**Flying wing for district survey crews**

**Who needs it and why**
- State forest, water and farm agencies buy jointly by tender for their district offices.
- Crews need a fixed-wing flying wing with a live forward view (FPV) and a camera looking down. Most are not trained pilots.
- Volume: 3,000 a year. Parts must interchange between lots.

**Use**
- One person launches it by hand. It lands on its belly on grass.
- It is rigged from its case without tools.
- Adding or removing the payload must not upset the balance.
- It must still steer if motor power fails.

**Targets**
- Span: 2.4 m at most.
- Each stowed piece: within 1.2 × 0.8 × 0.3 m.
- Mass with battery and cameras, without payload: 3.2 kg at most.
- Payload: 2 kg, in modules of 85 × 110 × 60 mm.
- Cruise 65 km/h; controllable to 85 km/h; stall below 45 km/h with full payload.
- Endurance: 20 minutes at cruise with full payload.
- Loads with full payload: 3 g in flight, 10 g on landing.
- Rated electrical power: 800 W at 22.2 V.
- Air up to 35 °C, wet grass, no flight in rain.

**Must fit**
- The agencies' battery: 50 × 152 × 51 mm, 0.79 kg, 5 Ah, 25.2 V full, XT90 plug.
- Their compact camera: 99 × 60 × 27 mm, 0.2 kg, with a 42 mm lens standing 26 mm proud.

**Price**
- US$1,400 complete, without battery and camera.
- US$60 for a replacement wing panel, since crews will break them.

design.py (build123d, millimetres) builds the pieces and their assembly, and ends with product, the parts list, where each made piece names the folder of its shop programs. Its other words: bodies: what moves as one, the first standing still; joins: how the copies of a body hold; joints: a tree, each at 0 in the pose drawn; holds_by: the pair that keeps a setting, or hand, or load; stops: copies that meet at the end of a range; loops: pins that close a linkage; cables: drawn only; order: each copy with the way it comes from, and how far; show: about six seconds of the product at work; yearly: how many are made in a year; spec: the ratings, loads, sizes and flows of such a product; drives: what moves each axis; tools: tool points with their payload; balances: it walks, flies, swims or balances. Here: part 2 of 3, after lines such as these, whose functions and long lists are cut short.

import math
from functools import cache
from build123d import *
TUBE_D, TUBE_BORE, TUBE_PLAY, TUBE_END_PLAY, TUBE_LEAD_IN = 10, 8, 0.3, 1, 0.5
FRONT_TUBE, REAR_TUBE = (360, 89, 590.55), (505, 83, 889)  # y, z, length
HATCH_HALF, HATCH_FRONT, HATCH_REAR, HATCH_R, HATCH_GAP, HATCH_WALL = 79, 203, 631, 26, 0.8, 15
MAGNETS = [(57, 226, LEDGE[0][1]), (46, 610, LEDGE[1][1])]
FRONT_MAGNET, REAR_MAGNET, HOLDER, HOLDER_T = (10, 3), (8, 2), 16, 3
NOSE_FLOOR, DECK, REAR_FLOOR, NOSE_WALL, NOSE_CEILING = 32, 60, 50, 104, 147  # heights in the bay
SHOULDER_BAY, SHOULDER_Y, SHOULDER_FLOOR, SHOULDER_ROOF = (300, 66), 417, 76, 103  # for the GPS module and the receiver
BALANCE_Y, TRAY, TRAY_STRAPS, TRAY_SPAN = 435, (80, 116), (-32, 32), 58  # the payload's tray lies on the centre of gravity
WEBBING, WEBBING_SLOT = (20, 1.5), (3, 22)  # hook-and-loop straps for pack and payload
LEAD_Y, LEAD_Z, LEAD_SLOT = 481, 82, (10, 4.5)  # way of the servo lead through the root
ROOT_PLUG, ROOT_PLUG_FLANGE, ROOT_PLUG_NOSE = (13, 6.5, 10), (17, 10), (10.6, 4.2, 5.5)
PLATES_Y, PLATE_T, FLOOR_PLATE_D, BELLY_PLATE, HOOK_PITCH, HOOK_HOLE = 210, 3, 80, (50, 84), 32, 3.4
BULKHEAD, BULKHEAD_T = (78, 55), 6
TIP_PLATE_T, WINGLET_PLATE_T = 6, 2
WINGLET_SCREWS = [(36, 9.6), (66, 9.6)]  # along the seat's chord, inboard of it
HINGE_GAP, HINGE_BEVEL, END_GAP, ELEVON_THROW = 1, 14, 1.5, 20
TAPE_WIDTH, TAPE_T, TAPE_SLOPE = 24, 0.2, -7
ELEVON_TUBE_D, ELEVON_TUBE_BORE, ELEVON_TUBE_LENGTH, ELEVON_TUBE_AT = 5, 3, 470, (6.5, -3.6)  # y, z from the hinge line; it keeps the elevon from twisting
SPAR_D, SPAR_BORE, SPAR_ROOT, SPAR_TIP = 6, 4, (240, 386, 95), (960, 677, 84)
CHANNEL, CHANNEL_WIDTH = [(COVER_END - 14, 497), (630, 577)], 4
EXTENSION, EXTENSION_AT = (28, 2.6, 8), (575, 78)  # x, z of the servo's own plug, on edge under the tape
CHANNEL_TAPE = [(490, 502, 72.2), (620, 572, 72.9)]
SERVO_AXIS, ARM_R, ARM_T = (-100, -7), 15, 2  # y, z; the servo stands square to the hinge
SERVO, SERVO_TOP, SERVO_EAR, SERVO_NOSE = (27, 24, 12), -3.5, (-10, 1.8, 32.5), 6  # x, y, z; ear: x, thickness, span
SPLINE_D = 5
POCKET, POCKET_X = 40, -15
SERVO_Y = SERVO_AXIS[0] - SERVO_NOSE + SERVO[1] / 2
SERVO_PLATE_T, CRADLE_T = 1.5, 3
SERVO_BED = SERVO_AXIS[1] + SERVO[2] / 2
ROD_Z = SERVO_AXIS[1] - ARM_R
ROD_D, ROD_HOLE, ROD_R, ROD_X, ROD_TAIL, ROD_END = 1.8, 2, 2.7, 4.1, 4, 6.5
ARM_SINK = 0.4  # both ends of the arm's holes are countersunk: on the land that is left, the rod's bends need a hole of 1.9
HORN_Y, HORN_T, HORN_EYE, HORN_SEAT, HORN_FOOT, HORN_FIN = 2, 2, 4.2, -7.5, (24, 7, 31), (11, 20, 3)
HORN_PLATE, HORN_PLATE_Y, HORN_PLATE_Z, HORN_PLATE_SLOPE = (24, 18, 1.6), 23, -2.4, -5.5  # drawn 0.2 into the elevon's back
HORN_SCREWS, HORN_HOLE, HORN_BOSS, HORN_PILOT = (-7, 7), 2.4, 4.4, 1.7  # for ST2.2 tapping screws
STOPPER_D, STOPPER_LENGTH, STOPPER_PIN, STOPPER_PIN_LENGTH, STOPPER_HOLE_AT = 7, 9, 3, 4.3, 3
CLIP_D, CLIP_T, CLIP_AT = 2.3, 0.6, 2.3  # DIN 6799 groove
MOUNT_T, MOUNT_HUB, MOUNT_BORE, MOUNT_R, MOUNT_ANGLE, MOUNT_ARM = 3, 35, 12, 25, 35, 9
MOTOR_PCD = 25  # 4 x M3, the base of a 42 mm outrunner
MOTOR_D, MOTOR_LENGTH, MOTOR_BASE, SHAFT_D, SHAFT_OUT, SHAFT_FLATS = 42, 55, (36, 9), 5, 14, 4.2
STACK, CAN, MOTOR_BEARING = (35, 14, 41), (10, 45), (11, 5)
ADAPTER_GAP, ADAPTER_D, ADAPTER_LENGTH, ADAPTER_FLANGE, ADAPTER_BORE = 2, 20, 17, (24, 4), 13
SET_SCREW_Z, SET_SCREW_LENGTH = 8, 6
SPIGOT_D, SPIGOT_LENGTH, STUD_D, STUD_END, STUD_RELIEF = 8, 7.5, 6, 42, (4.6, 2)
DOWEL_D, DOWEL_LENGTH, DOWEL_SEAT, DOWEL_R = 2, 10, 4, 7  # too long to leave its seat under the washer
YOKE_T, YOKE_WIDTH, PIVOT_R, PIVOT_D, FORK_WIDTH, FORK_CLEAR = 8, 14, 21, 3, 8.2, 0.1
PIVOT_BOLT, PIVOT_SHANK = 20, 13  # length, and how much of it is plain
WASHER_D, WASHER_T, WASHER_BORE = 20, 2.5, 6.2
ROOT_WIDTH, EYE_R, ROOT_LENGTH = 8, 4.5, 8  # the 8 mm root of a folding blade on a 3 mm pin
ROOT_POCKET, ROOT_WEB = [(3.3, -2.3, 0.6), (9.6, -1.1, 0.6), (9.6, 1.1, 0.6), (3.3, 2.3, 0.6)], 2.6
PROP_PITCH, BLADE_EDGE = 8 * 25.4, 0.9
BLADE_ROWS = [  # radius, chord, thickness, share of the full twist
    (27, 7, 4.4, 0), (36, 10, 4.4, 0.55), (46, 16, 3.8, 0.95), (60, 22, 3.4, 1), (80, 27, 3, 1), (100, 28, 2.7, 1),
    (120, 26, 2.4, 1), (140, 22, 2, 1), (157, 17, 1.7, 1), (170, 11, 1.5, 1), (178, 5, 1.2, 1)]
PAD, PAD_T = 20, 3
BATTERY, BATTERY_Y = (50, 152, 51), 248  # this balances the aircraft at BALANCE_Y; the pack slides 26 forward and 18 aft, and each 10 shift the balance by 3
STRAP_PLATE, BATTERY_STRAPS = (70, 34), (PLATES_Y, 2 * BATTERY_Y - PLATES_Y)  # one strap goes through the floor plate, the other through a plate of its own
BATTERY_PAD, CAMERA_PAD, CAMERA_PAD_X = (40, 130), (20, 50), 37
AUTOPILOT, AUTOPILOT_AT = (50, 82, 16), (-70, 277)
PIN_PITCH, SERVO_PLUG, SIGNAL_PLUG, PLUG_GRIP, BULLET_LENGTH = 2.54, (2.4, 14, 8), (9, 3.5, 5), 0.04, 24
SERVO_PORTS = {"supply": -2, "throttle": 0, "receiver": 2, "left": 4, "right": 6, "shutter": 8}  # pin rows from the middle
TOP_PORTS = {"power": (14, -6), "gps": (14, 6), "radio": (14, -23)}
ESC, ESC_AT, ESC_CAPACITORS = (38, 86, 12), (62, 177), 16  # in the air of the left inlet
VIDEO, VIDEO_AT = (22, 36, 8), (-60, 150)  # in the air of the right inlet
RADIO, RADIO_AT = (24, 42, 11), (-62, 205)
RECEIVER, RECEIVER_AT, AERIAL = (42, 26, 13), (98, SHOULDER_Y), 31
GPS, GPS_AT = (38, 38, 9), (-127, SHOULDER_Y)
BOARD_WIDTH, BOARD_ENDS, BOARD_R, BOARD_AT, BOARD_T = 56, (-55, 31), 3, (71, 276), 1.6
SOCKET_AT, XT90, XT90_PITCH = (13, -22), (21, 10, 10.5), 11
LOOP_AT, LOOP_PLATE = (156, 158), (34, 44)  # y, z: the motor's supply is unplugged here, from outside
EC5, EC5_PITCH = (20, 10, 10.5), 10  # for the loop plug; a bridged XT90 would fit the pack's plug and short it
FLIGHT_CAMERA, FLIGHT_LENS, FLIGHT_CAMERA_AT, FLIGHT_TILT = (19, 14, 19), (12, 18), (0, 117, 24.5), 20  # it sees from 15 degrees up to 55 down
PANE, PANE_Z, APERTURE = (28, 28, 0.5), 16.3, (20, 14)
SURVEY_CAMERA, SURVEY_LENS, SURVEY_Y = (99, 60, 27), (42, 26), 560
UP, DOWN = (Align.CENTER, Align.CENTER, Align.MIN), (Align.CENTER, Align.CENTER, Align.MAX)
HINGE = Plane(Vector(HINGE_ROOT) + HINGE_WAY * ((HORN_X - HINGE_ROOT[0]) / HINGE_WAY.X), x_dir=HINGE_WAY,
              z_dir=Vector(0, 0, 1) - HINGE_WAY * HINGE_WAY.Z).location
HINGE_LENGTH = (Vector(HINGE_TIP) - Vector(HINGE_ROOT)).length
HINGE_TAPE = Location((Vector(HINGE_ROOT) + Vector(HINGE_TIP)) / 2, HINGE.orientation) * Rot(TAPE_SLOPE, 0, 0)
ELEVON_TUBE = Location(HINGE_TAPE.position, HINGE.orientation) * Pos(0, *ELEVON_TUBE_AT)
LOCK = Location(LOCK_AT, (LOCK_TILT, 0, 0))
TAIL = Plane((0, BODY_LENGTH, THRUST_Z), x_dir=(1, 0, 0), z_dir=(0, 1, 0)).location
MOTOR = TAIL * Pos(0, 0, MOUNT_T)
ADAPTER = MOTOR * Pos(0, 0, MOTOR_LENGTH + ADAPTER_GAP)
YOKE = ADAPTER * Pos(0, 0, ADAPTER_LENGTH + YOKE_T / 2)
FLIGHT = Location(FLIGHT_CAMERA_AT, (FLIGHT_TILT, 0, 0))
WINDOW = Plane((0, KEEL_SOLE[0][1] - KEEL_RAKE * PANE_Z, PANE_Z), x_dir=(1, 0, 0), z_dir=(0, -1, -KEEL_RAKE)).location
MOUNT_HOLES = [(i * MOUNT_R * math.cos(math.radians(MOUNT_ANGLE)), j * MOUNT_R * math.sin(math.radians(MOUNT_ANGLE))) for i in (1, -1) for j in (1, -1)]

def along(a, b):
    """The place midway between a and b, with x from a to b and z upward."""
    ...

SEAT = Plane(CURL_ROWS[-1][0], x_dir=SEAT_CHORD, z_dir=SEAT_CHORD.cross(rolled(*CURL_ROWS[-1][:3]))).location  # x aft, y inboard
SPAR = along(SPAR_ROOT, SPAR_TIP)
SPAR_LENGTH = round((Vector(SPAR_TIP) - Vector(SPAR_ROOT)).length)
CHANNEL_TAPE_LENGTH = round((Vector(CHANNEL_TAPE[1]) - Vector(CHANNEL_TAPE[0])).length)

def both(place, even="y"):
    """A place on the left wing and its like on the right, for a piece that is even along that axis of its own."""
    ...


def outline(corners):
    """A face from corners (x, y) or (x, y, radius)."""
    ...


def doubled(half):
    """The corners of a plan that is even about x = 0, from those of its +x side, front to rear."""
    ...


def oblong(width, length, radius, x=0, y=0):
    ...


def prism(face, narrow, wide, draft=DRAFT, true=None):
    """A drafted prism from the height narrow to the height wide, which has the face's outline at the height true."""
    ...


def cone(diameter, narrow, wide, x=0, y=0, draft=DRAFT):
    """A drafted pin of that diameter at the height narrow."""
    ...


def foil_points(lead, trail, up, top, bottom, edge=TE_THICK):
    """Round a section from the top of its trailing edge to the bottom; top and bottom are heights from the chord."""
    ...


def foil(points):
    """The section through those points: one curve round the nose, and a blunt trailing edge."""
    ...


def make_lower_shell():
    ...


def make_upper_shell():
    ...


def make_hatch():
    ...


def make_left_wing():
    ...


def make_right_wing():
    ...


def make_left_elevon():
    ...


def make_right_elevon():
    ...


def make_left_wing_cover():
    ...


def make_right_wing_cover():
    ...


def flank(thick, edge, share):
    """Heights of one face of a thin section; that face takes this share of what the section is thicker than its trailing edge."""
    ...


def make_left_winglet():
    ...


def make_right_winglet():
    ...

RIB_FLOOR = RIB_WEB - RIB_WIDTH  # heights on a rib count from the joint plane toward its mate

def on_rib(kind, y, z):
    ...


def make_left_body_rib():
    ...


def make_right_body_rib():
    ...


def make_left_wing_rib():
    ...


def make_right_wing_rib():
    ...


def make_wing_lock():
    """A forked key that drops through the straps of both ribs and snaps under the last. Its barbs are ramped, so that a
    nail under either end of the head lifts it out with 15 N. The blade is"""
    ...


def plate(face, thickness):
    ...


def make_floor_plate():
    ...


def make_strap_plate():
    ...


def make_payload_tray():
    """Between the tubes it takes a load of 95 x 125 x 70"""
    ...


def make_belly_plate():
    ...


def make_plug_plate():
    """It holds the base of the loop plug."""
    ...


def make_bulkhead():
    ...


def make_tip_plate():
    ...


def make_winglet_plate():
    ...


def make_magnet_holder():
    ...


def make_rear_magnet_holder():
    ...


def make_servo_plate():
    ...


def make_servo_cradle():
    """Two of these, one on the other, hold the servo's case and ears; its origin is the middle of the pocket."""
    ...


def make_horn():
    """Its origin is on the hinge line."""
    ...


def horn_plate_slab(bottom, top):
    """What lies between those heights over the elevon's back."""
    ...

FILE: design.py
def make_horn_plate():
    """It lies on the elevon's back; two screws draw the horn's foot against its bosses, with the foam between. Its origin is the horn's."""
    width, length, thick = HORN_PLATE
    with BuildPart() as backing:
        add(prism(oblong(width, length, 2, y=HORN_PLATE_Y), HORN_SEAT, 2, 1, true=HORN_PLATE_Z))
        add(horn_plate_slab(0, thick), mode=Mode.INTERSECT)
        for x in HORN_SCREWS:
            add(cone(HORN_BOSS, HORN_SEAT, HORN_PLATE_Z + thick / 2, x, HORN_PLATE_Y, 1))
        with Locations(*[(x, HORN_PLATE_Y, HORN_SEAT) for x in HORN_SCREWS]):
            Cylinder(HORN_PILOT / 2, -HORN_SEAT, align=UP, mode=Mode.SUBTRACT)
    return backing.part


ROD_JOG = 2 * ROD_X  # the Z bend, which the servo arm rides on
ROD_LENGTH = HORN_Y + ROD_END - SERVO_AXIS[0]


def make_pushrod():
    """Its origin is in the servo arm's hole."""
    with BuildPart() as rod:
        with BuildLine() as path:
            FilletPolyline((ROD_X, ROD_LENGTH), (ROD_X, 0), (-ROD_X, 0), (-ROD_X, -ROD_R - ROD_TAIL), radius=ROD_R)
        with BuildSketch(Plane((ROD_X, ROD_LENGTH, 0), z_dir=(0, -1, 0))):
            Circle(ROD_D / 2)
        sweep(path=path.wire())
    return rod.part


STOPPER_TAP_DEPTH = 7.3


def make_stopper():
    """The screw connector: its pin swivels in the horn and its screw clamps the pushrod. z = 0 is the shoulder."""
    with BuildPart() as stopper:
        Cylinder(STOPPER_D / 2, STOPPER_LENGTH, align=UP)
        chamfer(stopper.edges().group_by(Axis.Z)[-1], 0.4)
        Cylinder(STOPPER_PIN / 2, STOPPER_PIN_LENGTH, align=DOWN)
        chamfer(stopper.edges().group_by(Axis.Z)[0], 0.3)
        with BuildSketch(Plane.XY.offset(-CLIP_AT)):
            Circle(STOPPER_PIN)
            Circle(CLIP_D / 2, mode=Mode.SUBTRACT)
        extrude(amount=-CLIP_T - 0.05, mode=Mode.SUBTRACT)
        with Locations((0, 0, STOPPER_LENGTH)):
            Cylinder(1.5, STOPPER_LENGTH - STOPPER_HOLE_AT, align=DOWN, mode=Mode.SUBTRACT)
            Cylinder(1.25, STOPPER_TAP_DEPTH, align=DOWN, mode=Mode.SUBTRACT)
        with Locations((0, 0, STOPPER_HOLE_AT)):
            Cylinder(ROD_HOLE / 2, STOPPER_D + 1, rotation=(90, 0, 0), mode=Mode.SUBTRACT)
    return stopper.part


def make_servo():
    """The case; its origin is on the output axis, which runs along x."""
    length, width, thick = SERVO
    middle = width / 2 - SERVO_NOSE
    with BuildPart() as case:
        with Locations((SERVO_TOP - length / 2, middle, 0)):
            Box(length, width, thick)
        fillet(case.edges().filter_by(Axis.X), 1)
        with Locations((SERVO_EAR[0], middle, 0)):
            Box(SERVO_EAR[1], SERVO_EAR[2], thick - 1)
            with Locations((0, SERVO_EAR[2] / 2 - 2, 0), (0, 2 - SERVO_EAR[2] / 2, 0)):
                Cylinder(1, 4, rotation=(0, 90, 0), mode=Mode.SUBTRACT)
        with BuildSketch(Plane.YZ.offset(SERVO_TOP)):
            Circle(thick / 2 - 1)
        extrude(amount=0.8)
        with BuildSketch(Plane.YZ.offset(SERVO_TOP - 7.05)):
            Circle(SPLINE_D / 2 + 0.03)
        extrude(amount=9, mode=Mode.SUBTRACT)
        with BuildSketch(Plane.YZ.offset(SERVO_TOP - 4.05)):
            Circle(4.55)
        extrude(amount=2.1, mode=Mode.SUBTRACT)
    return case.part


def make_servo_output():
    """The output gear with its 25-tooth spline, drawn plain"""
    with BuildPart() as shaft:
        with BuildSketch(Plane.YZ.offset(SERVO_TOP - 7)):
            Circle(SPLINE_D / 2)
        extrude(amount=7 - SERVO_TOP)
        with BuildSketch(Plane.YZ.offset(SERVO_TOP - 4)):
            Circle(4.5)
        extrude(amount=2)
        with BuildSketch(Plane.YZ):
            Circle(1)
        extrude(amount=-5, mode=Mode.SUBTRACT)
    return shaft.part


def make_servo_arm():
    with BuildPart() as arm:
        with BuildSketch(Plane.YZ):
            Polygon((4.2, -0.5), (-4.2, -0.5), (-2.45, -ARM_R), (2.45, -ARM_R), align=None)
            Circle(4.3)
            with Locations((0, -ARM_R)):
                Circle(2.5)
            with Locations((0, -ARM_R), (0, 3.5 - ARM_R), (0, 7 - ARM_R)):
                Circle(ROD_HOLE / 2, mode=Mode.SUBTRACT)
        extrude(amount=ARM_T / 2, both=True)
        chamfer(arm.edges().filter_by(GeomType.CIRCLE).group_by(SortBy.RADIUS)[0], ARM_SINK)
        with BuildSketch(Plane.YZ):
            Circle(4.3)
        extrude(amount=-2.5)
        with BuildSketch(Plane.YZ):
            Circle(SPLINE_D / 2)
        extrude(amount=-3, mode=Mode.SUBTRACT)
        Cylinder(1.1, 6, rotation=(0, 90, 0), mode=Mode.SUBTRACT)
    return arm.part


def make_tape(length):
    with BuildPart() as tape:
        Box(length, TAPE_WIDTH, TAPE_T)
    return tape.part


# ---------------------------------------------------------------- propeller drive
def turned(*points):
    """A body of revolution about z from points (radius, z)."""
    with BuildPart() as part:
        with BuildSketch(Plane.XZ):
            Polygon(*points, align=None)
        revolve(axis=Axis.Z)
    return part.part


MOUNT_SINK = 6.8  # for ISO 10642 M3


def make_cross_mount():
    with BuildPart() as mount:
        with BuildSketch() as plan:
            Circle(MOUNT_HUB / 2)
            for way in (1, -1):
                SlotCenterToCenter(2 * MOUNT_R, MOUNT_ARM, rotation=way * MOUNT_ANGLE)
            fillet([v for v in plan.vertices() if abs(math.hypot(v.X, v.Y) - MOUNT_HUB / 2) < 0.01 and min(abs(v.X), abs(v.Y)) > 1], 2)
            Circle(MOUNT_BORE / 2, mode=Mode.SUBTRACT)
            with Locations(*MOUNT_HOLES):
                Circle(1.7, mode=Mode.SUBTRACT)
        extrude(amount=MOUNT_T)
        with Locations(Plane.XY.rotated((180, 0, 0))):
            with PolarLocations(MOTOR_PCD / 2, 4):
                CounterSinkHole(1.7, MOUNT_SINK / 2, counter_sink_angle=90)
    return mount.part


MOTOR_TUBE = (14, STACK[2] + 2)  # the bearing tube


def make_motor_base():
    r, height = MOTOR_BASE[0] / 2, MOTOR_BASE[1]
    seat, width = MOTOR_BEARING[0] / 2, MOTOR_BEARING[1]
    tube, end = MOTOR_TUBE[0] / 2, MOTOR_TUBE[1]
    fins = [p for z in (2, 4.5) for p in ((r, z), (r - 1, z + 0.3), (r - 1, z + 1), (r, z + 1.3))]
    with BuildPart() as base:
        add(turned((seat, 0), (r - 1, 0), (r, 1), *fins, (r, height - 2), (MOTOR_D / 2 - 0.5, height - 1), (MOTOR_D / 2 - 0.5, height), (tube + 2, height), (tube + 2, STACK[1]),
                   (tube, STACK[1]), (tube, end), (seat, end), (seat, end - width), (seat - 1, end - width), (seat - 1, width), (seat, width)))
        with PolarLocations(MOTOR_PCD / 2, 4):
            Cylinder(1.5, 7, align=UP, mode=Mode.SUBTRACT)
        with PolarLocations(MOTOR_PCD / 2, 4, 45):
            Cylinder(2.5, height, align=UP, mode=Mode.SUBTRACT)
    return base.part


def make_motor_stator():
    """Twelve wound teeth"""
    diameter, start, end = STACK
    with BuildPart() as stator:
        with BuildSketch(Plane.XY.offset(start)):
            Circle(diameter / 2)
            Circle(diameter / 2 - 1.2, mode=Mode.SUBTRACT)
            with PolarLocations(diameter / 2, 12, 15):
                Rectangle(4, 1.6, mode=Mode.SUBTRACT)
            Circle(MOTOR_TUBE[0] / 2 + 2.6)
            with PolarLocations(12.8, 12):
                Rectangle(8, 2.6)
            Circle(MOTOR_TUBE[0] / 2, mode=Mode.SUBTRACT)
        extrude(amount=end - start)
        with BuildSketch(Plane.YZ.offset(10.2)):
            with Locations((0, (start + end) / 2)):
                SlotOverall(end - start + 6, 5, rotation=90)
        coil = extrude(amount=5.4, mode=Mode.PRIVATE)
        with PolarLocations(0, 12):
            add(coil)
    return stator.part


def make_motor_can():
    """The steel can with its fourteen magnets."""
    with BuildPart() as can:
        with BuildSketch(Plane.XY.offset(CAN[0])):
            Circle(MOTOR_D / 2)
            Circle(MOTOR_D / 2 - 1.3, mode=Mode.SUBTRACT)
        extrude(amount=CAN[1] - CAN[0])
        with BuildSketch(Plane.XY.offset(STACK[1])):
            with PolarLocations(STACK[0] / 2 + 1.5, 14):
                Rectangle(2.2, 6)
        extrude(amount=STACK[2] - STACK[1])
    return can.part


def make_motor_bell():
    """The spoked end of the rotor with its shaft, which has two flats."""
    r, shaft, tip = MOTOR_D / 2, SHAFT_D / 2, MOTOR_LENGTH + SHAFT_OUT
    with BuildPart() as bell:
        add(turned((0, -4.1), (shaft, -4.1), (shaft, MOTOR_TUBE[1] + 0.1), (3.5, MOTOR_TUBE[1] + 0.1), (3.5, CAN[1]), (6, CAN[1]), (6, MOTOR_LENGTH - 4), (9, MOTOR_LENGTH - 4), (r - 2, CAN[1] + 1),
                   (r - 2, CAN[1]), (r, CAN[1]), (r, CAN[1] + 3), (10, MOTOR_LENGTH), (5, MOTOR_LENGTH), (5, MOTOR_LENGTH + ADAPTER_GAP), (shaft, MOTOR_LENGTH + ADAPTER_GAP),
                   (shaft, tip - 0.4), (shaft - 0.4, tip), (0, tip)))
        with BuildSketch(Plane.XY.offset(CAN[1] - 1)):
            with PolarLocations(0, 6):
                add(outline([(9.5, -3.6, 1.2), (17, -8, 1.2), (18.6, 0, 12), (17, 8, 1.2), (9.5, 3.6, 1.2)]))
        extrude(amount=12, mode=Mode.SUBTRACT)
        with Locations((0, 0, MOTOR_LENGTH + ADAPTER_GAP + SET_SCREW_Z)):
            with PolarLocations(SHAFT_FLATS / 2 + 1, 2):
                Box(2, SHAFT_D, 5, mode=Mode.SUBTRACT)
    return bell.part


def make_motor_bearing():
    """685, 5 x 11 x 5"""
    r, width, bore = MOTOR_BEARING[0] / 2, MOTOR_BEARING[1], SHAFT_D / 2 + 0.02
    return turned((bore, 0), (3.4, 0), (3.4, 0.4), (4.7, 0.4), (4.7, 0), (r, 0), (r, width), (4.7, width), (4.7, width - 0.4), (3.4, width - 0.4), (3.4, width), (bore, width))


def make_motor_collar():
    return turned((SHAFT_D / 2, -4.1), (4.5, -4.1), (4.5, -0.6), (3.4, -0.6), (3.4, -0.1), (SHAFT_D / 2, -0.1))


SPIGOT_END = ADAPTER_LENGTH + SPIGOT_LENGTH
DOWEL_DEPTH, REAM_SHORT = DOWEL_SEAT + 0.5, 0.6


def make_adapter():
    """It sits on the 5 mm shaft; the yoke goes on its spigot and the nut on its M6 stud."""
    flange, body, spigot, stud, relief = ADAPTER_FLANGE[0] / 2, ADAPTER_D / 2, SPIGOT_D / 2 - 0.02, STUD_D / 2, STUD_RELIEF[0] / 2
    with BuildPart() as adapter:
        add(turned((0, ADAPTER_BORE), (2.4, ADAPTER_BORE), (2.4, ADAPTER_BORE - REAM_SHORT), (SHAFT_D / 2 + 0.01, ADAPTER_BORE - REAM_SHORT), (SHAFT_D / 2 + 0.01, 0.3), (SHAFT_D / 2 + 0.31, 0), (flange - 0.4, 0), (flange, 0.4), (flange, ADAPTER_FLANGE[1] - 0.5),
                   (body, ADAPTER_FLANGE[1] + 1.5), (body, ADAPTER_LENGTH - 0.4), (body - 0.4, ADAPTER_LENGTH), (spigot, ADAPTER_LENGTH), (spigot, SPIGOT_END - 0.4), (spigot - 0.4, SPIGOT_END),
                   (relief, SPIGOT_END), (relief, SPIGOT_END + STUD_RELIEF[1]), (stud, SPIGOT_END + STUD_RELIEF[1]), (stud, STUD_END - 0.7), (stud - 0.7, STUD_END), (0, STUD_END)))
        with Locations((0, 0, SET_SCREW_Z)):
            Cylinder(1.5, ADAPTER_D + 2, rotation=(0, 90, 0), mode=Mode.SUBTRACT)
        with Locations((0, 0, ADAPTER_LENGTH)):
            with Locations((DOWEL_R, 0)):
                Cylinder(DOWEL_D / 2, DOWEL_DEPTH, align=DOWN, mode=Mode.SUBTRACT)
    return adapter.part


FORK_FLOOR = PIVOT_R - EYE_R - FORK_CLEAR
PIVOT_HOLE, DOWEL_HOLE = PIVOT_D + 0.1, DOWEL_D + 0.1


def make_yoke():
    with BuildPart() as yoke:
        with BuildSketch(Plane.XZ):
            SlotCenterToCenter(2 * PIVOT_R, YOKE_T)
            with Locations((PIVOT_R, 0), (-PIVOT_R, 0)):
                Circle(PIVOT_HOLE / 2, mode=Mode.SUBTRACT)
        extrude(amount=YOKE_WIDTH / 2, both=True)
        with PolarLocations(FORK_FLOOR, 2):
            Box(PIVOT_R, FORK_WIDTH, YOKE_T + 1, align=(Align.MIN, Align.CENTER, Align.CENTER), mode=Mode.SUBTRACT)
        Cylinder(SPIGOT_D / 2, YOKE_T, mode=Mode.SUBTRACT)
        add(turned((0, -YOKE_T / 2), (SPIGOT_D / 2 + 0.5, -YOKE_T / 2), (0, SPIGOT_D / 2 + 0.5 - YOKE_T / 2)), mode=Mode.SUBTRACT)
        with Locations((DOWEL_R, 0)):
            Cylinder(DOWEL_HOLE / 2, YOKE_T, mode=Mode.SUBTRACT)
    return yoke.part


def make_prop_washer():
    r = WASHER_D / 2
    return turned((WASHER_BORE / 2, 0), (r, 0), (r, WASHER_T - 1), (r - 1, WASHER_T), (WASHER_BORE / 2, WASHER_T))


def blade_rows():
    rows = []
    for radius, chord, thick, share in BLADE_ROWS:
        twist = share * math.atan(PROP_PITCH / (2 * math.pi * radius))
        way, up = Vector(0, math.cos(twist), -math.sin(twist)), Vector(0, -math.sin(twist), -math.cos(twist))
        middle, camber = Vector(radius - PIVOT_R, 0, 0), 0.5 + 0.2 * share
        rows.append(foil_points(middle + way * (chord / 2), middle - way * (chord / 2), up, flank(thick, BLADE_EDGE, camber), flank(thick, BLADE_EDGE, camber - 1), BLADE_EDGE))
    return rows


def root_pockets():
    """One in each cheek, which keep the root's wall even."""
    return [Rot(90, 0, 0) * prism(outline(ROOT_POCKET), way * ROOT_WEB / 2, way * (ROOT_WIDTH / 2 + 1), 1) for way in (-1, 1)]


def make_blade():
    """Drawn open: x is radial and z aft. The root's flat stops it folded, and its square heel stops it open. Blades are paired by weight."""
    with BuildPart() as blade:
        loft([Face(foil(row)) for row in blade_rows()])
        with BuildSketch(Plane.XZ):
            add(outline([(-EYE_R, EYE_R, EYE_R - 0.01), (-EYE_R, -EYE_R, 0.4), (2, -EYE_R, 6), (ROOT_LENGTH + 5, -2, 1), (ROOT_LENGTH + 5, 2, 1), (ROOT_LENGTH - 3, EYE_R, 2)]))
            Circle(PIVOT_D / 2 + 0.1, mode=Mode.SUBTRACT)
        extrude(amount=ROOT_WIDTH / 2, both=True)
        add(root_pockets(), mode=Mode.SUBTRACT)
    return blade.part


# ---------------------------------------------------------------- standard parts
def make_tube(diameter, bore, length, lead_in=0):
    with BuildPart() as tube:
        with BuildSketch(Plane.YZ):
            Circle(diameter / 2)
            Circle(bore / 2, mode=Mode.SUBTRACT)
        extrude(amount=length / 2, both=True)
        if lead_in:
            chamfer(tube.edges().filter_by(GeomType.CIRCLE).group_by(SortBy.RADIUS)[-1], lead_in)
    return tube.part


def socketed(body, across_flats, top, depth):
    with BuildPart() as screw:
        add(body)
        with BuildSketch(Plane.XY.offset(top)):
            RegularPolygon(across_flats / 2, 6, major_radius=False)
        extrude(amount=-depth, mode=Mode.SUBTRACT)
    return screw.part


def crossed(body, width, top):
    with BuildPart() as screw:
        add(body)
        with Locations((0, 0, top)):
            Box(width, width / 5, width / 2.5, align=DOWN, mode=Mode.SUBTRACT)
            Box(width / 5, width, width / 2.5, align=DOWN, mode=Mode.SUBTRACT)
    return screw.part


def make_cap_screw(length):
    return socketed(turned((0, -length), (1.15, -length), (1.5, 0.36 - length), (1.5, 0), (2.75, 0), (2.75, 2.7), (2.5, 3), (0, 3)), 2.5, 3, 1.6)


def make_sunk_screw(length):
    return socketed(turned((0, -length), (1.2, -length), (1.5, 0.3 - length), (1.5, -1.86), (3.36, 0), (0, 0)), 2, 0, 1.3)


def make_set_screw(length):
    return socketed(turned((0, -length), (1.15, -length), (1.5, 0.36 - length), (1.5, 0), (0, 0)), 1.5, 0, 2.3)


def make_pivot_bolt():
    """The blade and both cheeks of the yoke bear on its plain shank. At 10000 rpm a blade pulls 920 N and bends it with 620 MPa, against 1080."""
    shank = PIVOT_D / 2 - 0.01
    return socketed(turned((0, -PIVOT_BOLT), (1.15, -PIVOT_BOLT), (PIVOT_D / 2, 0.36 - PIVOT_BOLT), (PIVOT_D / 2, -PIVOT_SHANK), (shank, -PIVOT_SHANK), (shank, 0),
                           (2.75, 0), (2.75, 2.7), (2.5, 3), (0, 3)), 2.5, 3, 1.6)


def make_tapping_screw(length):
    return crossed(turned((0, -length), (0.3, -length), (1.45, 2.3 - length), (1.45, 0), (2.75, 0), (2.75, 1.4), (1.8, 2.4), (0, 2.4)), 2.8, 2.4)


def make_horn_screw():
    return crossed(turned((0, -8), (0.2, -8), (1.1, -6.24), (1.1, 0), (2.1, 0), (2.1, 1.06), (1.4, 1.83), (0, 1.83)), 2.1, 1.83)


def make_arm_screw():
    return crossed(turned((0, -5), (0.75, -5), (1, -4.75), (1, 0), (2, 0), (2, 0.7), (1.2, 1.6), (0, 1.6)), 2, 1.6)


def make_lock_nut(thread, flats, height, overall):
    with BuildPart() as nut:
        with BuildSketch():
            RegularPolygon(flats / 2, 6, major_radius=False)
        extrude(amount=height)
        with Locations((0, 0, height)):
            Cone(flats * 0.47, flats * 0.4, overall - height, align=UP)
        Cylinder(thread / 2, overall, align=UP, mode=Mode.SUBTRACT)
    return nut.part


def make_clip():
    with BuildPart() as clip:
        with BuildSketch():
            Circle(3)
            Circle(CLIP_D / 2, mode=Mode.SUBTRACT)
            Polygon((0, -0.95), (1.2, -0.95), (3, -1.6), (3, 1.6), (1.2, 0.95), (0, 0.95), align=None, mode=Mode.SUBTRACT)
        extrude(amount=CLIP_T)
    return clip.part


def make_pin(diameter, length):
    r = diameter / 2
    return turned((0, 0), (r - 0.15, 0), (r, 0.2), (r, length - 0.2), (r - 0.15, length), (0, length))


# ---------------------------------------------------------------- equipment
def cased(size, radius):
    with BuildPart() as case:
        Box(*size, align=UP)
        fillet(case.edges().filter_by(Axis.Z), radius)
        chamfer(case.edges().group_by(Axis.Z)[-1], min(radius, size[2]) / 3)
    return case.part


def make_pad(width, length):
    with BuildPart() as pad:
        Box(width, length, PAD_T, align=UP)
    return pad.part


def make_battery():
    with BuildPart() as pack:
        Box(*BATTERY, align=UP)
        fillet(pack.edges(), 3)
    return pack.part


def make_strap(span, height, radius):
    """Closed round a plywood plate and what stands on it to that height; its ends overlap on top. z = 0 is the plate's top."""
    width, thick = WEBBING
    with BuildPart() as strap:
        for out, mode in ((thick, Mode.ADD), (0, Mode.SUBTRACT)):
            with BuildSketch(Plane.XZ):
                add(outline(doubled([(span / 2 + out, -PLATE_T - out, 0.1 + out), (span / 2 + out, height + out, radius + out)])))
            extrude(amount=width / 2, both=True, mode=mode)
        with Locations((0, 0, height + thick)):
            Box(span - 10, width, thick, align=UP)
    return strap.part


def keyed(width, height, cut):
    """The section of a plug that goes in one way only: the two corners at its -x end are cut."""
    x, y = width / 2, height / 2
    return outline([(x, -y), (x, y), (cut - x, y), (-x, y - cut), (-x, cut - y), (cut - x, -y)])


def servo_plug_body(grip=0):
    width, length, height = SERVO_PLUG
    return Pos(0, length / 2, 0) * Rot(90, 0, 0) * Solid.extrude(keyed(width - grip, height - grip, 0.7), (0, 0, length))


def make_servo_plug():
    with BuildPart() as plug:
        add(servo_plug_body())
    return plug.part


def root_shell():
    """Flange and tail of the root plug or its socket. z = 0 is the joint plane, and the flange lies on the rib's web."""
    with BuildPart() as shell:
        with BuildSketch(Plane.XY.offset(RIB_FLOOR)):
            RectangleRounded(*ROOT_PLUG_FLANGE, 1.5)
        extrude(amount=-RIB_FLOOR - 0.1)
        with BuildSketch(Plane.XY.offset(RIB_FLOOR)):
            RectangleRounded(*ROOT_PLUG[:2], 1)
        extrude(amount=-ROOT_PLUG[2])
    return shell.part


def make_root_plug():
    width, height, length = ROOT_PLUG_NOSE
    with BuildPart() as plug:
        add(root_shell())
        extrude(Pos(0, 0, -0.1) * keyed(width, height, 1.3), length, dir=(0, 0, 1))
        chamfer(plug.edges().group_by(Axis.Z)[-1], 0.6)
    return plug.part


def make_root_socket():
    width, height, length = ROOT_PLUG_NOSE
    with BuildPart() as socket:
        add(root_shell())
        extrude(keyed(width - PLUG_GRIP, height - PLUG_GRIP, 1.3), length + 0.3, dir=(0, 0, -1), mode=Mode.SUBTRACT)
    return socket.part


PLUG_DEPTH = 6


def make_autopilot():
    _, length, height = AUTOPILOT
    with BuildPart() as pilot:
        add(cased(AUTOPILOT, 3))
        with Locations(*[(row * PIN_PITCH, (length + SERVO_PLUG[1]) / 2 - PLUG_DEPTH, height / 2) for row in SERVO_PORTS.values()]):
            add(servo_plug_body(PLUG_GRIP), mode=Mode.SUBTRACT)
        spare = [(14, -33), (-15, -6), (-15, 6), (-15, -17), (-15, -26), (-15, -34), (0, -12), (0, 6), (7, 16), (-5, 16)]
        with Locations(*[(x, y, height) for x, y in (*TOP_PORTS.values(), *spare)]):
            Box(SIGNAL_PLUG[0] - PLUG_GRIP, SIGNAL_PLUG[1] - PLUG_GRIP, SIGNAL_PLUG[2] + 1, mode=Mode.SUBTRACT)
        with Locations((0, -21, height)):  # status lamp
            Cylinder(4, 1, mode=Mode.SUBTRACT)
    return pilot.part


def make_plug(size):
    with BuildPart() as plug:
        Box(*size)
    return plug.part


def make_speed_controller():
    """The motor's leads leave its -y end, and the supply comes to the end with the capacitors."""
    width, length, height = ESC
    with BuildPart() as esc:
        with Locations((0, -ESC_CAPACITORS / 2, 0)):
            Box(width, length - ESC_CAPACITORS, height, align=UP)
        fillet(esc.edges().filter_by(Axis.Y), 2)
        with Locations((0, -ESC_CAPACITORS / 2, height)):  # cooling fins
            with GridLocations(4, 0, 8, 1):
                Box(2, length - ESC_CAPACITORS, 5, mode=Mode.SUBTRACT)
        with Locations((5.2, length / 2 - 9, 5.2), (-5.2, length / 2 - 9, 5.2)):  # capacitors
            Cylinder(5, 18, rotation=(90, 0, 0))
    return esc.part


def make_receiver():
    """Its two wire aerials stand at a right angle to each other."""
    with BuildPart() as receiver:
        add(cased(RECEIVER, 2))
        for way in (1, -1):
            with Locations(Plane((RECEIVER[0] / 2 - 1, way * 5, RECEIVER[2] / 2), z_dir=(1, way, 0))):
                Cylinder(0.7, AERIAL + 1, align=UP)
    return receiver.part


def make_radio(size, aerial):
    with BuildPart() as radio:
        add(cased(size, 2))
        with Locations((size[0] / 2 - 5, size[1] / 2 - 6, size[2] - 1)):
            Cylinder(3.5, 9, align=UP)
            Cylinder(2.2, aerial, align=UP)
    return radio.part


def make_gps():
    with BuildPart() as gps:
        add(cased((*GPS[:2], GPS[2] - 4), 3))
        with Locations((0, 0, GPS[2] - 4)):
            Box(25, 25, 4, align=UP)
    return gps.part


def make_flight_camera():
    with BuildPart() as camera:
        Box(*FLIGHT_CAMERA)
        fillet(camera.edges().filter_by(Axis.Y), 2)
        with BuildSketch(Plane.XZ.offset(FLIGHT_CAMERA[1] / 2)):
            Circle(FLIGHT_LENS[0] / 2)
        extrude(amount=FLIGHT_LENS[1])
        with BuildSketch(Plane.XZ.offset(FLIGHT_CAMERA[1] / 2 + FLIGHT_LENS[1])):
            Circle(FLIGHT_LENS[0] / 2 - 1.5)
        extrude(amount=-0.8, mode=Mode.SUBTRACT)
    return camera.part


def make_camera_window():
    """A clear pane on the keel's face, which keeps soil and water from the flight camera"""
    with BuildSketch() as plan:
        RectangleRounded(*PANE[:2], 3)
    return plate(plan.sketch, PANE[2])


def make_survey_camera():
    """It lies on its face, lens down."""
    with BuildPart() as camera:
        add(cased(SURVEY_CAMERA, 6))
        Cylinder(SURVEY_LENS[0] / 2, SURVEY_LENS[1] / 2, align=DOWN)
        Cylinder(SURVEY_LENS[0] / 2 - 4, SURVEY_LENS[1], align=DOWN)
        with Locations((0, 0, -SURVEY_LENS[1])):
            Cylinder(10, 2, mode=Mode.SUBTRACT)
        with Locations((-12, 0, SURVEY_CAMERA[2])):  # screen and dial
            Box(62, 46, 1, mode=Mode.SUBTRACT)
        with Locations((34, 4, SURVEY_CAMERA[2])):
            Cylinder(9, 2)
    return camera.part


WIRE_HOLE, XT90_HOLE, OUTLET_X, OUTLET_Y = 3.5, 6, 7, 25
BOARD_HOLES = [*[(SOCKET_AT[0] + i * XT90_PITCH / 2, SOCKET_AT[1], XT90_HOLE) for i in (1, -1)], *[(SOCKET_AT[0] + i * OUTLET_X, OUTLET_Y, WIRE_HOLE) for i in (1, -1)]]
PILOT_PORT, VIDEO_PORT, SERVO_PORT = (-16, 25), (-20, -25), (-21, -42)


def make_power_board():
    """It fuses the pack, measures its voltage and current, and makes 5.3 V for the autopilot and 5 V for the servos"""
    with BuildPart() as board:
        with BuildSketch():
            with Locations((0, sum(BOARD_ENDS) / 2)):
                RectangleRounded(BOARD_WIDTH, BOARD_ENDS[1] - BOARD_ENDS[0], BOARD_R)
            for x, y, diameter in BOARD_HOLES:
                with Locations((x, y)):
                    Circle(diameter / 2, mode=Mode.SUBTRACT)
        extrude(amount=BOARD_T)
    return board.part


def xt90_outline(inset):
    """The XT90's section; its cut corners are at the minus end."""
    return keyed(XT90[0] - 2 * inset, XT90[1] - 2 * inset, 3 - inset * 0.6)

def make_battery_socket():
    with BuildPart() as socket:
        extrude(xt90_outline(0), 2 * XT90[2], dir=(0, 0, 1))
        extrude(Pos(0, 0, XT90[2] + 1) * xt90_outline(0.8), XT90[2], dir=(0, 0, 1), mode=Mode.SUBTRACT)
        with GridLocations(XT90_PITCH, 0, 2, 1):
            Cylinder(XT90_HOLE / 2 - 0.1, BOARD_T + 1, align=DOWN)
    return socket.part


def make_battery_plug():
    with BuildPart() as plug:
        extrude(xt90_outline(0), XT90[2], dir=(0, 0, 1))
        extrude(xt90_outline(0.8 - PLUG_GRIP / 2), XT90[2] - 1, dir=(0, 0, -1))
    return plug.part


def ec5_outline(inset):
    """The EC5's section, which is round at one end."""
    x, y, radius = EC5[0] / 2 - inset, EC5[1] / 2 - inset, 4 - inset
    return outline([(x, -y), (x, y), (-x, y, radius), (-x, -y, radius)])


def make_loop_base():
    """The half with the sockets; z = 0 is where the loop plug's mouth rests."""
    with BuildPart() as base:
        extrude(ec5_outline(0), EC5[2], dir=(0, 0, -1))
        extrude(ec5_outline(0.8 - PLUG_GRIP / 2), EC5[2] - 1, dir=(0, 0, 1))
    return base.part


def make_loop_plug():
    """The half with the pins, which are bridged; z = 0 is its mouth."""
    with BuildPart() as plug:
        extrude(ec5_outline(0), 2 * EC5[2], dir=(0, 0, 1))
        extrude(ec5_outline(0.8), EC5[2], dir=(0, 0, 1), mode=Mode.SUBTRACT)
    return plug.part


def make_bullet():
    end = BULLET_LENGTH / 2
    return turned((0, -end), (2.2, -end), (2.9, 3 - end), (2.9, end - 3), (2.2, end), (0, end))


def make_ferrite():
    return turned((3, -2.5), (5, -2.5), (5, 2.5), (3, 2.5))


# ---------------------------------------------------------------- places of the copies
def at(place, x=0, y=0, z=0):
    return [round(v, 3) for v in (place * Pos(x, y, z)).position]


def way(place, x=0, y=0, z=0):
    return [round(v, 5) for v in (place * Pos(x, y, z)).position - place.position]


def flipped(point, side):
    return [side * point[0], *point[1:]]


SERVO_PLACE = HINGE * Pos(0, *SERVO_AXIS)
STOPPER = HINGE * Pos(ROD_X - STOPPER_HOLE_AT, HORN_Y, ROD_Z) * Rot(0, 90, 0)
PIVOTS = [YOKE * Rot(0, 0, turn) * Pos(PIVOT_R, 0, 0) for turn in (0, 180)]
FRONT_HOLDERS, REAR_HOLDERS = ([Pos(i * x, y, z) for i in (1, -1)] for x, y, z in MAGNETS)
ON_FLOOR, ON_DECK, ON_SHOULDER = NOSE_FLOOR + PAD_T, DECK + PAD_T, SHOULDER_FLOOR + PAD_T
PILOT = Pos(*AUTOPILOT_AT, ON_DECK)
BOARD_PLACE = Pos(*BOARD_AT, ON_DECK) * Rot(0, 0, 180)
SOCKET = BOARD_PLACE * Pos(*SOCKET_AT, BOARD_T)
LOOP = Pos(0, *LOOP_AT) * Rot(0, 0, 90)
SERVO_PLUGS = {name: PILOT * Pos(row * PIN_PITCH, AUTOPILOT[1] / 2 - PLUG_DEPTH + SERVO_PLUG[1] / 2, AUTOPILOT[2] / 2) for name, row in SERVO_PORTS.items()}
SIGNAL_PLUGS = {name: PILOT * Pos(x, y, AUTOPILOT[2] - 0.5) for name, (x, y) in TOP_PORTS.items()}
PADS = {"Autopilot-1": [PILOT * Pos(0, y, -PAD_T) for y in (-26, 26)],
        "Speed controller-1": [Pos(ESC_AT[0], ESC_AT[1] + y, DECK) for y in (-28, 12)],
        "Receiver-1": [Pos(*RECEIVER_AT, SHOULDER_FLOOR)], "Telemetry radio-1": [Pos(*RADIO_AT, DECK)],
        "GPS module-1": [Pos(*GPS_AT, SHOULDER_FLOOR)], "Video transmitter-1": [Pos(*VIDEO_AT, DECK)],
        "Power board-1": [BOARD_PLACE * Pos(x, y, -PAD_T) for x, y in ((15, -39), (15, -3), (-15, -39), (-15, 15))],
        "Flight camera-1": [FLIGHT * Pos(0, (PAD - FLIGHT_CAMERA[1]) / 2, -FLIGHT_CAMERA[2] / 2 - PAD_T)]}
LOOM_X, LOOM_PITCH = 55, 5  # the motor's leads run one above the other along the left wall
BULLETS = [(LOOM_X, BALANCE_Y + 30 * (k - 1), ON_DECK + LOOM_PITCH * k) for k in range(3)]
FERRITE = (41, 240, 80)  # the throttle lead is wound round it


def in_channel(x, z):
    (x0, y0), (x1, y1) = CHANNEL
    return [x, y0 + (x - x0) * (y1 - y0) / (x1 - x0), z]


EXTENSION_PLACE = along(*[in_channel(EXTENSION_AT[0] + step, EXTENSION_AT[1]) for step in (-1, 1)])

if __name__ == "__main__":
    body_ribs, wing_ribs = (make_left_body_rib(), make_right_body_rib()), (make_left_wing_rib(), make_right_wing_rib())
    winglet_seats = both(SEAT)
    wing_lock, spar = make_wing_lock(), make_tube(SPAR_D, SPAR_BORE, SPAR_LENGTH)
    elevon_tube = make_tube(ELEVON_TUBE_D, ELEVON_TUBE_BORE, ELEVON_TUBE_LENGTH)
    tip_plate, winglet_plate, winglet_screw = make_tip_plate(), make_winglet_plate(), make_tapping_screw(8)
    holder, magnet, rear_holder, rear_magnet = make_magnet_holder(), make_pin(*FRONT_MAGNET), make_rear_magnet_holder(), make_pin(*REAR_MAGNET)
    pad, camera_pad = make_pad(PAD, PAD), make_pad(*CAMERA_PAD)
    battery_strap, payload_strap = make_strap(BATTERY[0], PAD_T + BATTERY[2], 3), make_strap(TRAY_SPAN, 0, 0.1)
    horn_plate, horn_screw, root_plug, root_socket, extension = make_horn_plate(), make_horn_screw(), make_root_plug(), make_root_socket(), make_plug(EXTENSION)
    servo_plate, cradle, servo, servo_output, servo_arm, arm_screw = make_servo_plate(), make_servo_cradle(), make_servo(), make_servo_output(), make_servo_arm(), make_arm_screw()
    horn, pushrod, stopper, stopper_screw, clip = make_horn(), make_pushrod(), make_stopper(), make_cap_screw(6), make_clip()
    hinge_tape, channel_tape = make_tape(round(HINGE_LENGTH) - 10), make_tape(CHANNEL_TAPE_LENGTH)
    motor_screw, mount_screw, set_screw, bearing = make_sunk_screw(8), make_tapping_screw(9.5), make_set_screw(SET_SCREW_LENGTH), make_motor_bearing()
    blade, pivot_screw, pivot_nut = make_blade(), make_pivot_bolt(), make_lock_nut(3, 5.5, 2.4, 4)
    servo_plug, signal_plug, bullet = make_servo_plug(), make_plug(SIGNAL_PLUG), make_bullet()
    assembly = Compound(children=[
        Location() * make_lower_shell(),  # Lower shell-1
        Location() * make_upper_shell(),  # Upper shell-1
        Location() * make_hatch(),  # Hatch-1
        Location() * make_left_wing(),  # Left wing-1
        Location() * make_right_wing(),  # Right wing-1
        Location() * make_left_elevon(),  # Left elevon-1
        Location() * make_right_elevon(),  # Right elevon-1
        Location() * make_left_wing_cover(),  # Left wing cover-1
        Location() * make_right_wing_cover(),  # Right wing cover-1
        winglet_seats[0] * make_left_winglet(),  # Left winglet-1
        winglet_seats[1] * make_right_winglet(),  # Right winglet-1
        Location() * body_ribs[0],  # Left body rib-1
        Location() * body_ribs[1],  # Right body rib-1
        Location() * wing_ribs[0],  # Left wing rib-1
        Location() * wing_ribs[1],  # Right wing rib-1
        *[place * wing_lock for place in both(LOCK, "x")],  # Wing lock
        Pos(0, *FRONT_TUBE[:2]) * make_tube(TUBE_D, TUBE_BORE, FRONT_TUBE[2], TUBE_LEAD_IN),  # Front tube-1
        Pos(0, *REAR_TUBE[:2]) * make_tube(TUBE_D, TUBE_BORE, REAR_TUBE[2], TUBE_LEAD_IN),  # Rear tube-1
        *[place * spar for place in both(SPAR)],  # Spar
        *[place * elevon_tube for place in both(ELEVON_TUBE)],  # Elevon tube
        Pos(0, PLATES_Y, NOSE_FLOOR - PLATE_T / 2) * make_floor_plate(),  # Floor plate-1
        Pos(0, BATTERY_STRAPS[1], NOSE_FLOOR - PLATE_T / 2) * make_strap_plate(),  # Strap plate-1
        Pos(0, PLATES_Y, PLATE_T / 2) * make_belly_plate(),  # Belly plate-1
        Pos(0, BALANCE_Y, DECK - PLATE_T / 2) * make_payload_tray(),  # Payload tray-1
        *[Pos(0, BALANCE_Y + y, DECK) * payload_strap for y in TRAY_STRAPS],  # Payload strap
        TAIL * Pos(0, 0, -BULKHEAD_T / 2) * make_bulkhead(),  # Bulkhead-1
        *[place * tip_plate for place in both(SEAT * Pos(0, 0, -TIP_PLATE_T / 2), "z")],  # Tip plate
        *[place * winglet_plate for place in both(SEAT * Pos(0, 0, WINGLET_PLATE_T / 2), "z")],  # Winglet plate
        *[place * winglet_screw for x, y in WINGLET_SCREWS for place in both(SEAT * Pos(x, y, WINGLET_PLATE_T))],  # Winglet screw
        *[place * Pos(0, 0, z * HOLDER_T / 2) * holder for z in (-1, 1) for place in FRONT_HOLDERS],  # Magnet holder
        *[place * Pos(0, 0, z * FRONT_MAGNET[1]) * magnet for z in (-1, 0) for place in FRONT_HOLDERS],  # Magnet
        *[place * Pos(0, 0, z * HOLDER_T / 2) * rear_holder for z in (-1, 1) for place in REAR_HOLDERS],  # Rear magnet holder
        *[place * Pos(0, 0, z * REAR_MAGNET[1]) * rear_magnet for z in (-1, 0) for place in REAR_HOLDERS],  # Rear magnet
        *[place * hinge_tape for place in both(HINGE_TAPE * Pos(0, 0, TAPE_T / 2))],  # Hinge tape
        *[place * channel_tape for place in both(along(*CHANNEL_TAPE) * Pos(0, 0, -TAPE_T / 2))],  # Channel tape
        *[place * servo_plate for place in both(HINGE * Pos(POCKET_X, SERVO_Y, SERVO_BED + SERVO_PLATE_T / 2))],  # Servo plate
        *[place * cradle for layer in (0.5, 1.5) for place in both(HINGE * Pos(POCKET_X, SERVO_Y, SERVO_BED - layer * CRADLE_T))],  # Servo cradle
        *[place * servo for place in both(SERVO_PLACE, "z")],  # Servo
        *[place * servo_output for place in both(SERVO_PLACE)],  # Servo output
        *[place * servo_arm for place in both(SERVO_PLACE)],  # Servo arm
        *[place * arm_screw for place in both(SERVO_PLACE * Pos(ARM_T / 2, 0, 0) * Rot(0, 90, 0))],  # Arm screw
        *[place * pushrod for place in both(HINGE * Pos(0, SERVO_AXIS[0], ROD_Z), "z")],  # Pushrod
        *[place * horn for place in both(HINGE, "x")],  # Horn
        *[place * horn_plate for place in both(HINGE, "x")],  # Horn plate
        *[place * horn_screw for x in HORN_SCREWS for place in both(HINGE * Pos(x, HORN_PLATE_Y, HORN_SEAT - HORN_T) * Rot(180, 0, 0))],  # Horn screw
        *[place * stopper for place in both(STOPPER)],  # Pushrod connector
        *[place * stopper_screw for place in both(STOPPER * Pos(0, 0, STOPPER_HOLE_AT + ROD_D / 2 + 6))],  # Connector screw
        *[place * clip for place in both(STOPPER * Pos(0, 0, -CLIP_AT - CLIP_T - 0.02) * Rot(0, 0, 180))],  # Connector clip
        *[place * extension for place in both(EXTENSION_PLACE)],  # Extension plug
        *[place * root_plug for place in both(on_rib("wing", LEAD_Y, LEAD_Z))],  # Root plug
        *[place * root_socket for place in both(on_rib("body", LEAD_Y, LEAD_Z))],  # Root socket
        TAIL * make_cross_mount(),  # Cross mount-1
        *[TAIL * Pos(x, y, MOUNT_T) * mount_screw for x, y in MOUNT_HOLES],  # Mount screw
        *[TAIL * Rot(0, 0, 90 * k) * Pos(MOTOR_PCD / 2, 0, 0.04) * Rot(180, 0, 0) * motor_screw for k in range(4)],  # Motor screw
        MOTOR * make_motor_base(),  # Motor base-1
        MOTOR * make_motor_stator(),  # Motor stator-1
        *[MOTOR * Pos(0, 0, z) * bearing for z in (0, MOTOR_TUBE[1] - MOTOR_BEARING[1])],  # Motor bearing
        MOTOR * make_motor_can(),  # Motor can-1
        MOTOR * make_motor_bell(),  # Motor bell-1
        MOTOR * make_motor_collar(),  # Motor collar-1
        ADAPTER * make_adapter(),  # Prop adapter-1
        *[ADAPTER * Rot(0, 0, turn) * Pos(SHAFT_FLATS / 2 + SET_SCREW_LENGTH, 0, SET_SCREW_Z) * Rot(0, 90, 0) * set_screw for turn in (0, 180)],  # Set screw
        ADAPTER * Pos(DOWEL_R, 0, ADAPTER_LENGTH - DOWEL_SEAT) * make_pin(DOWEL_D, DOWEL_LENGTH),  # Drive pin-1
        YOKE * make_yoke(),  # Yoke-1
        YOKE * Pos(0, 0, YOKE_T / 2) * make_prop_washer(),  # Prop washer-1
        YOKE * Pos(0, 0, YOKE_T / 2 + WASHER_T) * make_lock_nut(STUD_D, 10, 5.2, 7),  # Prop nut-1
        *[place * Rot(0, -90, 0) * blade for place in PIVOTS],  # Blade
        *[place * Pos(0, -YOKE_WIDTH / 2, 0) * Rot(90, 0, 0) * pivot_screw for place in PIVOTS],  # Pivot screw
        *[place * Pos(0, YOKE_WIDTH / 2, 0) * Rot(-90, 0, 0) * pivot_nut for place in PIVOTS],  # Pivot nut
        *[place * pad for places in PADS.values() for place in places],  # Foam pad
        Pos(0, BATTERY_Y, NOSE_FLOOR) * make_pad(*BATTERY_PAD),  # Battery pad-1
        Pos(0, BATTERY_Y, ON_FLOOR) * make_battery(),  # Battery-1
        *[Pos(0, y, NOSE_FLOOR) * battery_strap for y in BATTERY_STRAPS],  # Battery strap
        BOARD_PLACE * make_power_board(),  # Power board-1
        SOCKET * make_battery_socket(),  # Battery socket-1
        SOCKET * Pos(0, 0, 2 * XT90[2]) * make_battery_plug(),  # Battery plug-1
        Pos(0, LOOP_AT[0], LOOP_AT[1] - PLATE_T / 2) * make_plug_plate(),  # Plug plate-1
        LOOP * make_loop_base(),  # Loop base-1
        LOOP * make_loop_plug(),  # Loop plug-1
        Pos(*ESC_AT, ON_DECK) * make_speed_controller(),  # Speed controller-1
        PILOT * make_autopilot(),  # Autopilot-1
        *[place * servo_plug for place in SERVO_PLUGS.values()],  # Servo plug
        *[place * signal_plug for place in SIGNAL_PLUGS.values()],  # Signal plug
        Pos(*RECEIVER_AT, ON_SHOULDER) * make_receiver(),  # Receiver-1
        Pos(*RADIO_AT, ON_DECK) * make_radio(RADIO, 55),  # Telemetry radio-1
        Pos(*GPS_AT, ON_SHOULDER) * make_gps(),  # GPS module-1
        Pos(*VIDEO_AT, ON_DECK) * make_radio(VIDEO, 45),  # Video transmitter-1
        FLIGHT * make_flight_camera(),  # Flight camera-1
        WINDOW * Pos(0, 0, PANE[2] / 2) * make_camera_window(),  # Camera window-1
        *[Pos(i * CAMERA_PAD_X, SURVEY_Y, REAR_FLOOR) * camera_pad for i in (1, -1)],  # Camera pad
        Pos(0, SURVEY_Y, REAR_FLOOR + PAD_T) * make_survey_camera(),  # Survey camera-1
        *[Pos(*place) * Rot(90, 0, 0) * bullet for place in BULLETS],  # Bullet connector
        Pos(*FERRITE) * Rot(90, 0, 0) * make_ferrite(),  # Ferrite ring-1
    ])


# ---------------------------------------------------------------- product
SIDES = (("left", "Left", 1, 1), ("right", "Right", -1, 2))  # body name, piece name, side, number of the copy
MOTOR_UNIT = "brushless outrunner motor 4255, 520 rpm/V, 22.2 V, 1100 W"
SERVO_UNIT = "metal-gear servo 18 g, 5 V, 0.3 N m, 0.14 s per 60 deg"
SERVO_TORQUE, SERVO_DUTY, SERVO_SPEED, LINK_RATIO = 0.3, 0.4, 430, -ROD_Z / ARM_R  # stall torque, and the share of it that a servo holds for long
MOTOR_FIXED = ["Motor base-1", "Motor stator-1", "Motor bearing-1", "Motor bearing-2"]
MOTOR_TURNING = ["Motor can-1", "Motor bell-1", "Motor collar-1"]
AFT, UPWARD, DOWNWARD, FORWARD = [0, 1, 0], [0, 0, 1], [0, 0, -1], [0, -1, 0]


def copies(name, numbers):
    return [f"{name}-{k}" for k in numbers]


def made(name, material, finish, **more):
    return {name: {"folder": name.lower().replace(" ", "_"), "material": material, "finish": finish, **more}}


def foam(name):
    return made(name, "foam", "#f1f0f2 plastic")


def unit(name, bought, finish, grams, **more):
    return {name: {"bought": bought, "finish": finish, "grams": grams, **more}}


def tapped(d, pitch, start, end):
    return {"male": False, "d": d, "pitch": pitch, "from": list(start), "to": list(end)}


def put(names, source=None, travel=None, **more):
    return {"put": [names] if isinstance(names, str) else names, **({"from": source, "travel": travel} if source else {}), **more}


def wing_steps(_, name, side, k):
    """A wing is built aside, with its linkage, cover, rib and winglet."""
    def toward(place, *direction):
        return flipped(way(place, *direction), side)
    below, out, up = toward(HINGE, 0, 0, -1), toward(HINGE, 1, 0, 0), toward(SEAT, 0, 0, 1)
    return [
        {"group": f"{name} servo set", "steps": [
            put(f"Pushrod-{k}"), put(f"Servo arm-{k}", along=f"Pushrod-{k}"),
            put([f"Servo-{k}", f"Servo output-{k}"], toward(HINGE, -1, 0, 0), 10), put(f"Arm screw-{k}", out, 10),
            put(f"Pushrod connector-{k}", toward(HINGE, 0, 1, 0), 15), put(f"Connector screw-{k}", out, 10),
            put(f"Horn-{k}", toward(HINGE, -1, 0, 0), 12), put(f"Connector clip-{k}", below, 8)]},
        {"group": f"{name} fin", "steps": [put(f"Winglet plate-{k}"), put(f"{name} winglet-1", up, 20)]},
        {"group": f"{name} panel", "steps": [
            put(f"Spar-{k}"), put(f"{name} wing-1", UPWARD, 40),  # the wing is moulded round its spar and comes from no side
            put(f"{name} elevon-1", AFT, 70), put(f"Elevon tube-{k}", UPWARD, 10), put(f"Hinge tape-{k}", UPWARD, 10),
            put(f"Servo plate-{k}", below, 25), put(f"Servo cradle-{k}", below, 25), put(f"Servo cradle-{k + 2}", below, 25),
            put(f"@{name} servo set", below, 30), put(f"Horn plate-{k}", toward(HINGE, 0, 0, 1), 12), put(copies("Horn screw", (k, k + 2)), below, 25),
            put(f"{name} wing rib-1", [-side, 0, 0], 15), put(f"Root plug-{k}", [-side, 0, 0], 20), put(f"Extension plug-{k}", DOWNWARD, 15),
            put(f"{name} wing cover-1", DOWNWARD, 35), put(f"Channel tape-{k}", DOWNWARD, 10),
            put(f"Tip plate-{k}", up, 15), put(f"@{name} fin", up, 15),
            put(copies("Winglet screw", (k, k + 2)), up, 12)]}]


def wing_joins(_, name, __, k):
    wing, plate_, lower, upper = f"{name} wing-1", f"Servo plate-{k}", f"Servo cradle-{k + 2}", f"Servo cradle-{k}"
    glued = [(f"{name} wing cover-1", wing), (f"{name} wing rib-1", wing), (f"{name} body rib-1", "Lower shell-1"), (f"{name} body rib-1", "Upper shell-1"),
             (f"Tip plate-{k}", wing), (f"{name} winglet-1", f"Winglet plate-{k}"), (f"Hinge tape-{k}", wing), (f"Hinge tape-{k}", f"{name} elevon-1"), (f"Elevon tube-{k}", f"{name} elevon-1"),
             (f"Channel tape-{k}", wing), (plate_, wing), (upper, plate_), (lower, upper), (f"Servo-{k}", plate_), (f"Horn-{k}", f"{name} elevon-1"),
             (f"Root plug-{k}", f"{name} wing rib-1"), (f"Root socket-{k}", f"{name} body rib-1")]
    return [*[[a, b, "glue"] for a, b in glued], [wing, f"Spar-{k}", "overmould"], [f"Wing lock-{k}", f"{name} body rib-1", "snap"],
            [f"Servo arm-{k}", f"Servo output-{k}", "press"],  # a 25-tooth spline under the arm's screw
            [f"Connector clip-{k}", f"Pushrod connector-{k}", "snap"]]


def hinge_axis(side):
    """Positive puts the trailing edge up on either wing."""
    x, y, z = way(HINGE, 1, 0, 0)
    return [x, side * y, side * z]


def wing_joints(body, _, side, k):
    return [{"name": f"{body} elevon", "type": "hinge", "on": "frame", "moves": f"{body} elevon", "at": flipped(at(HINGE), side), "axis": hinge_axis(side),
             "range": [-ELEVON_THROW, ELEVON_THROW], "flexes": f"Hinge tape-{k}"},
            # These two never turn all round: the linkage takes the servo 31 of its 60 degrees each way, and the swivel 20
            {"name": f"{body} servo", "type": "hinge", "on": "frame", "moves": f"{body} servo", "at": flipped(at(SERVO_PLACE), side), "axis": hinge_axis(side)},
            {"name": f"{body} swivel", "type": "hinge", "on": f"{body} elevon", "moves": f"{body} pushrod", "at": flipped(at(HINGE, 0, HORN_Y, ROD_Z), side), "axis": hinge_axis(side)}]


def magnet_steps(numbers, source, travel):
    return [put([copy for name in MAGNET_KINDS for copy in copies(name + part, numbers)], source, travel) for part in (" holder", "")]


def padded(owner):
    """A unit gets its pads on the bench."""
    pads = copies("Foam pad", [k for k, name in enumerate(PAD_OWNERS, 1) if name == owner])
    socket = [put("Battery socket-1", UPWARD, 8)] if owner == "Power board-1" else []
    return {"group": owner.removesuffix("-1"), "steps": [put(owner), *socket, put(pads, way(PADS[owner][0], 0, 0, -1), 10)]}


def stowed(owner):
    """It comes down the middle of the bay, goes forward as far as it must, and sideways on to its shelf."""
    x, y, _ = at(PADS[owner][0])
    forward = [[0, 110, 0]] if y < HATCH_FRONT + PAD else []
    return put("@" + owner.removesuffix("-1"), path=[[0, 0, 3], [-x, 0, 0], *forward, [0, 0, 130]])


def cable(d, finish, *corners):
    """A lead in straight runs, with each corner bent to a radius of three diameters."""
    spots = [Vector(*corner) for corner in corners]
    headings = [(b - a).normalized() for a, b in zip(spots, spots[1:])]
    stops = [(spots[0], headings[0])]
    for corner, before, after in zip(spots[1:], headings, headings[1:]):
        reach = 3 * d * math.tan(math.radians(before.get_angle(after) / 2))
        stops += [(corner - before * reach, before), (corner + after * reach, after)] if reach > 0.01 else [(corner, after)]
    stops.append((spots[-1], headings[-1]))
    return {"d": d, "finish": finish, "through": [["frame", [round(v, 2) for v in spot], [round(v, 3) for v in heading]] for spot, heading in stops]}


CROSSING_Y, CROSSING_Z, CROSSING_PITCH, BOW = 331, FERRITE[2], 2.5, 15  # thin leads cross the bay in a bow behind the pack's trough, and pass under the front tube
GUTTER_X = 35  # between the pack and a shelf
ESC_FRONT, ESC_REAR = ESC_AT[1] - ESC[1] / 2, ESC_AT[1] + ESC[1] / 2 - ESC_CAPACITORS
ROOT_TAIL = ROOT_PLUG[2] - RIB_FLOOR


def rail(port):
    return at(SERVO_PLUGS[port], 0, SERVO_PLUG[1] / 2)


def bow(side, y, z):
    """From a shelf on that side to behind the trough."""
    return [(side * (GUTTER_X + 10), y, z), (side * (GUTTER_X - 5), y + BOW, z)]


def crossing(port, x, z=CROSSING_Z):
    """From a plug on the autopilot's rail across the bay, as far as x."""
    plug, y = rail(port), CROSSING_Y + CROSSING_PITCH * list(SERVO_PORTS).index(port)
    return [plug, (plug[0], y, plug[2]), (plug[0], y, z), *bow(-1, y, z), (x, y + BOW, z)]


def over(point, z):
    return (*point[:2], z)


def port(place):
    return at(BOARD_PLACE, *place, BOARD_T)


def top_plug(name):
    """The last two corners of a lead that comes down to the top of the autopilot."""
    plug = at(SIGNAL_PLUGS[name], 0, 0, SIGNAL_PLUG[2] / 2)
    return [over(plug, plug[2] + 13), plug]
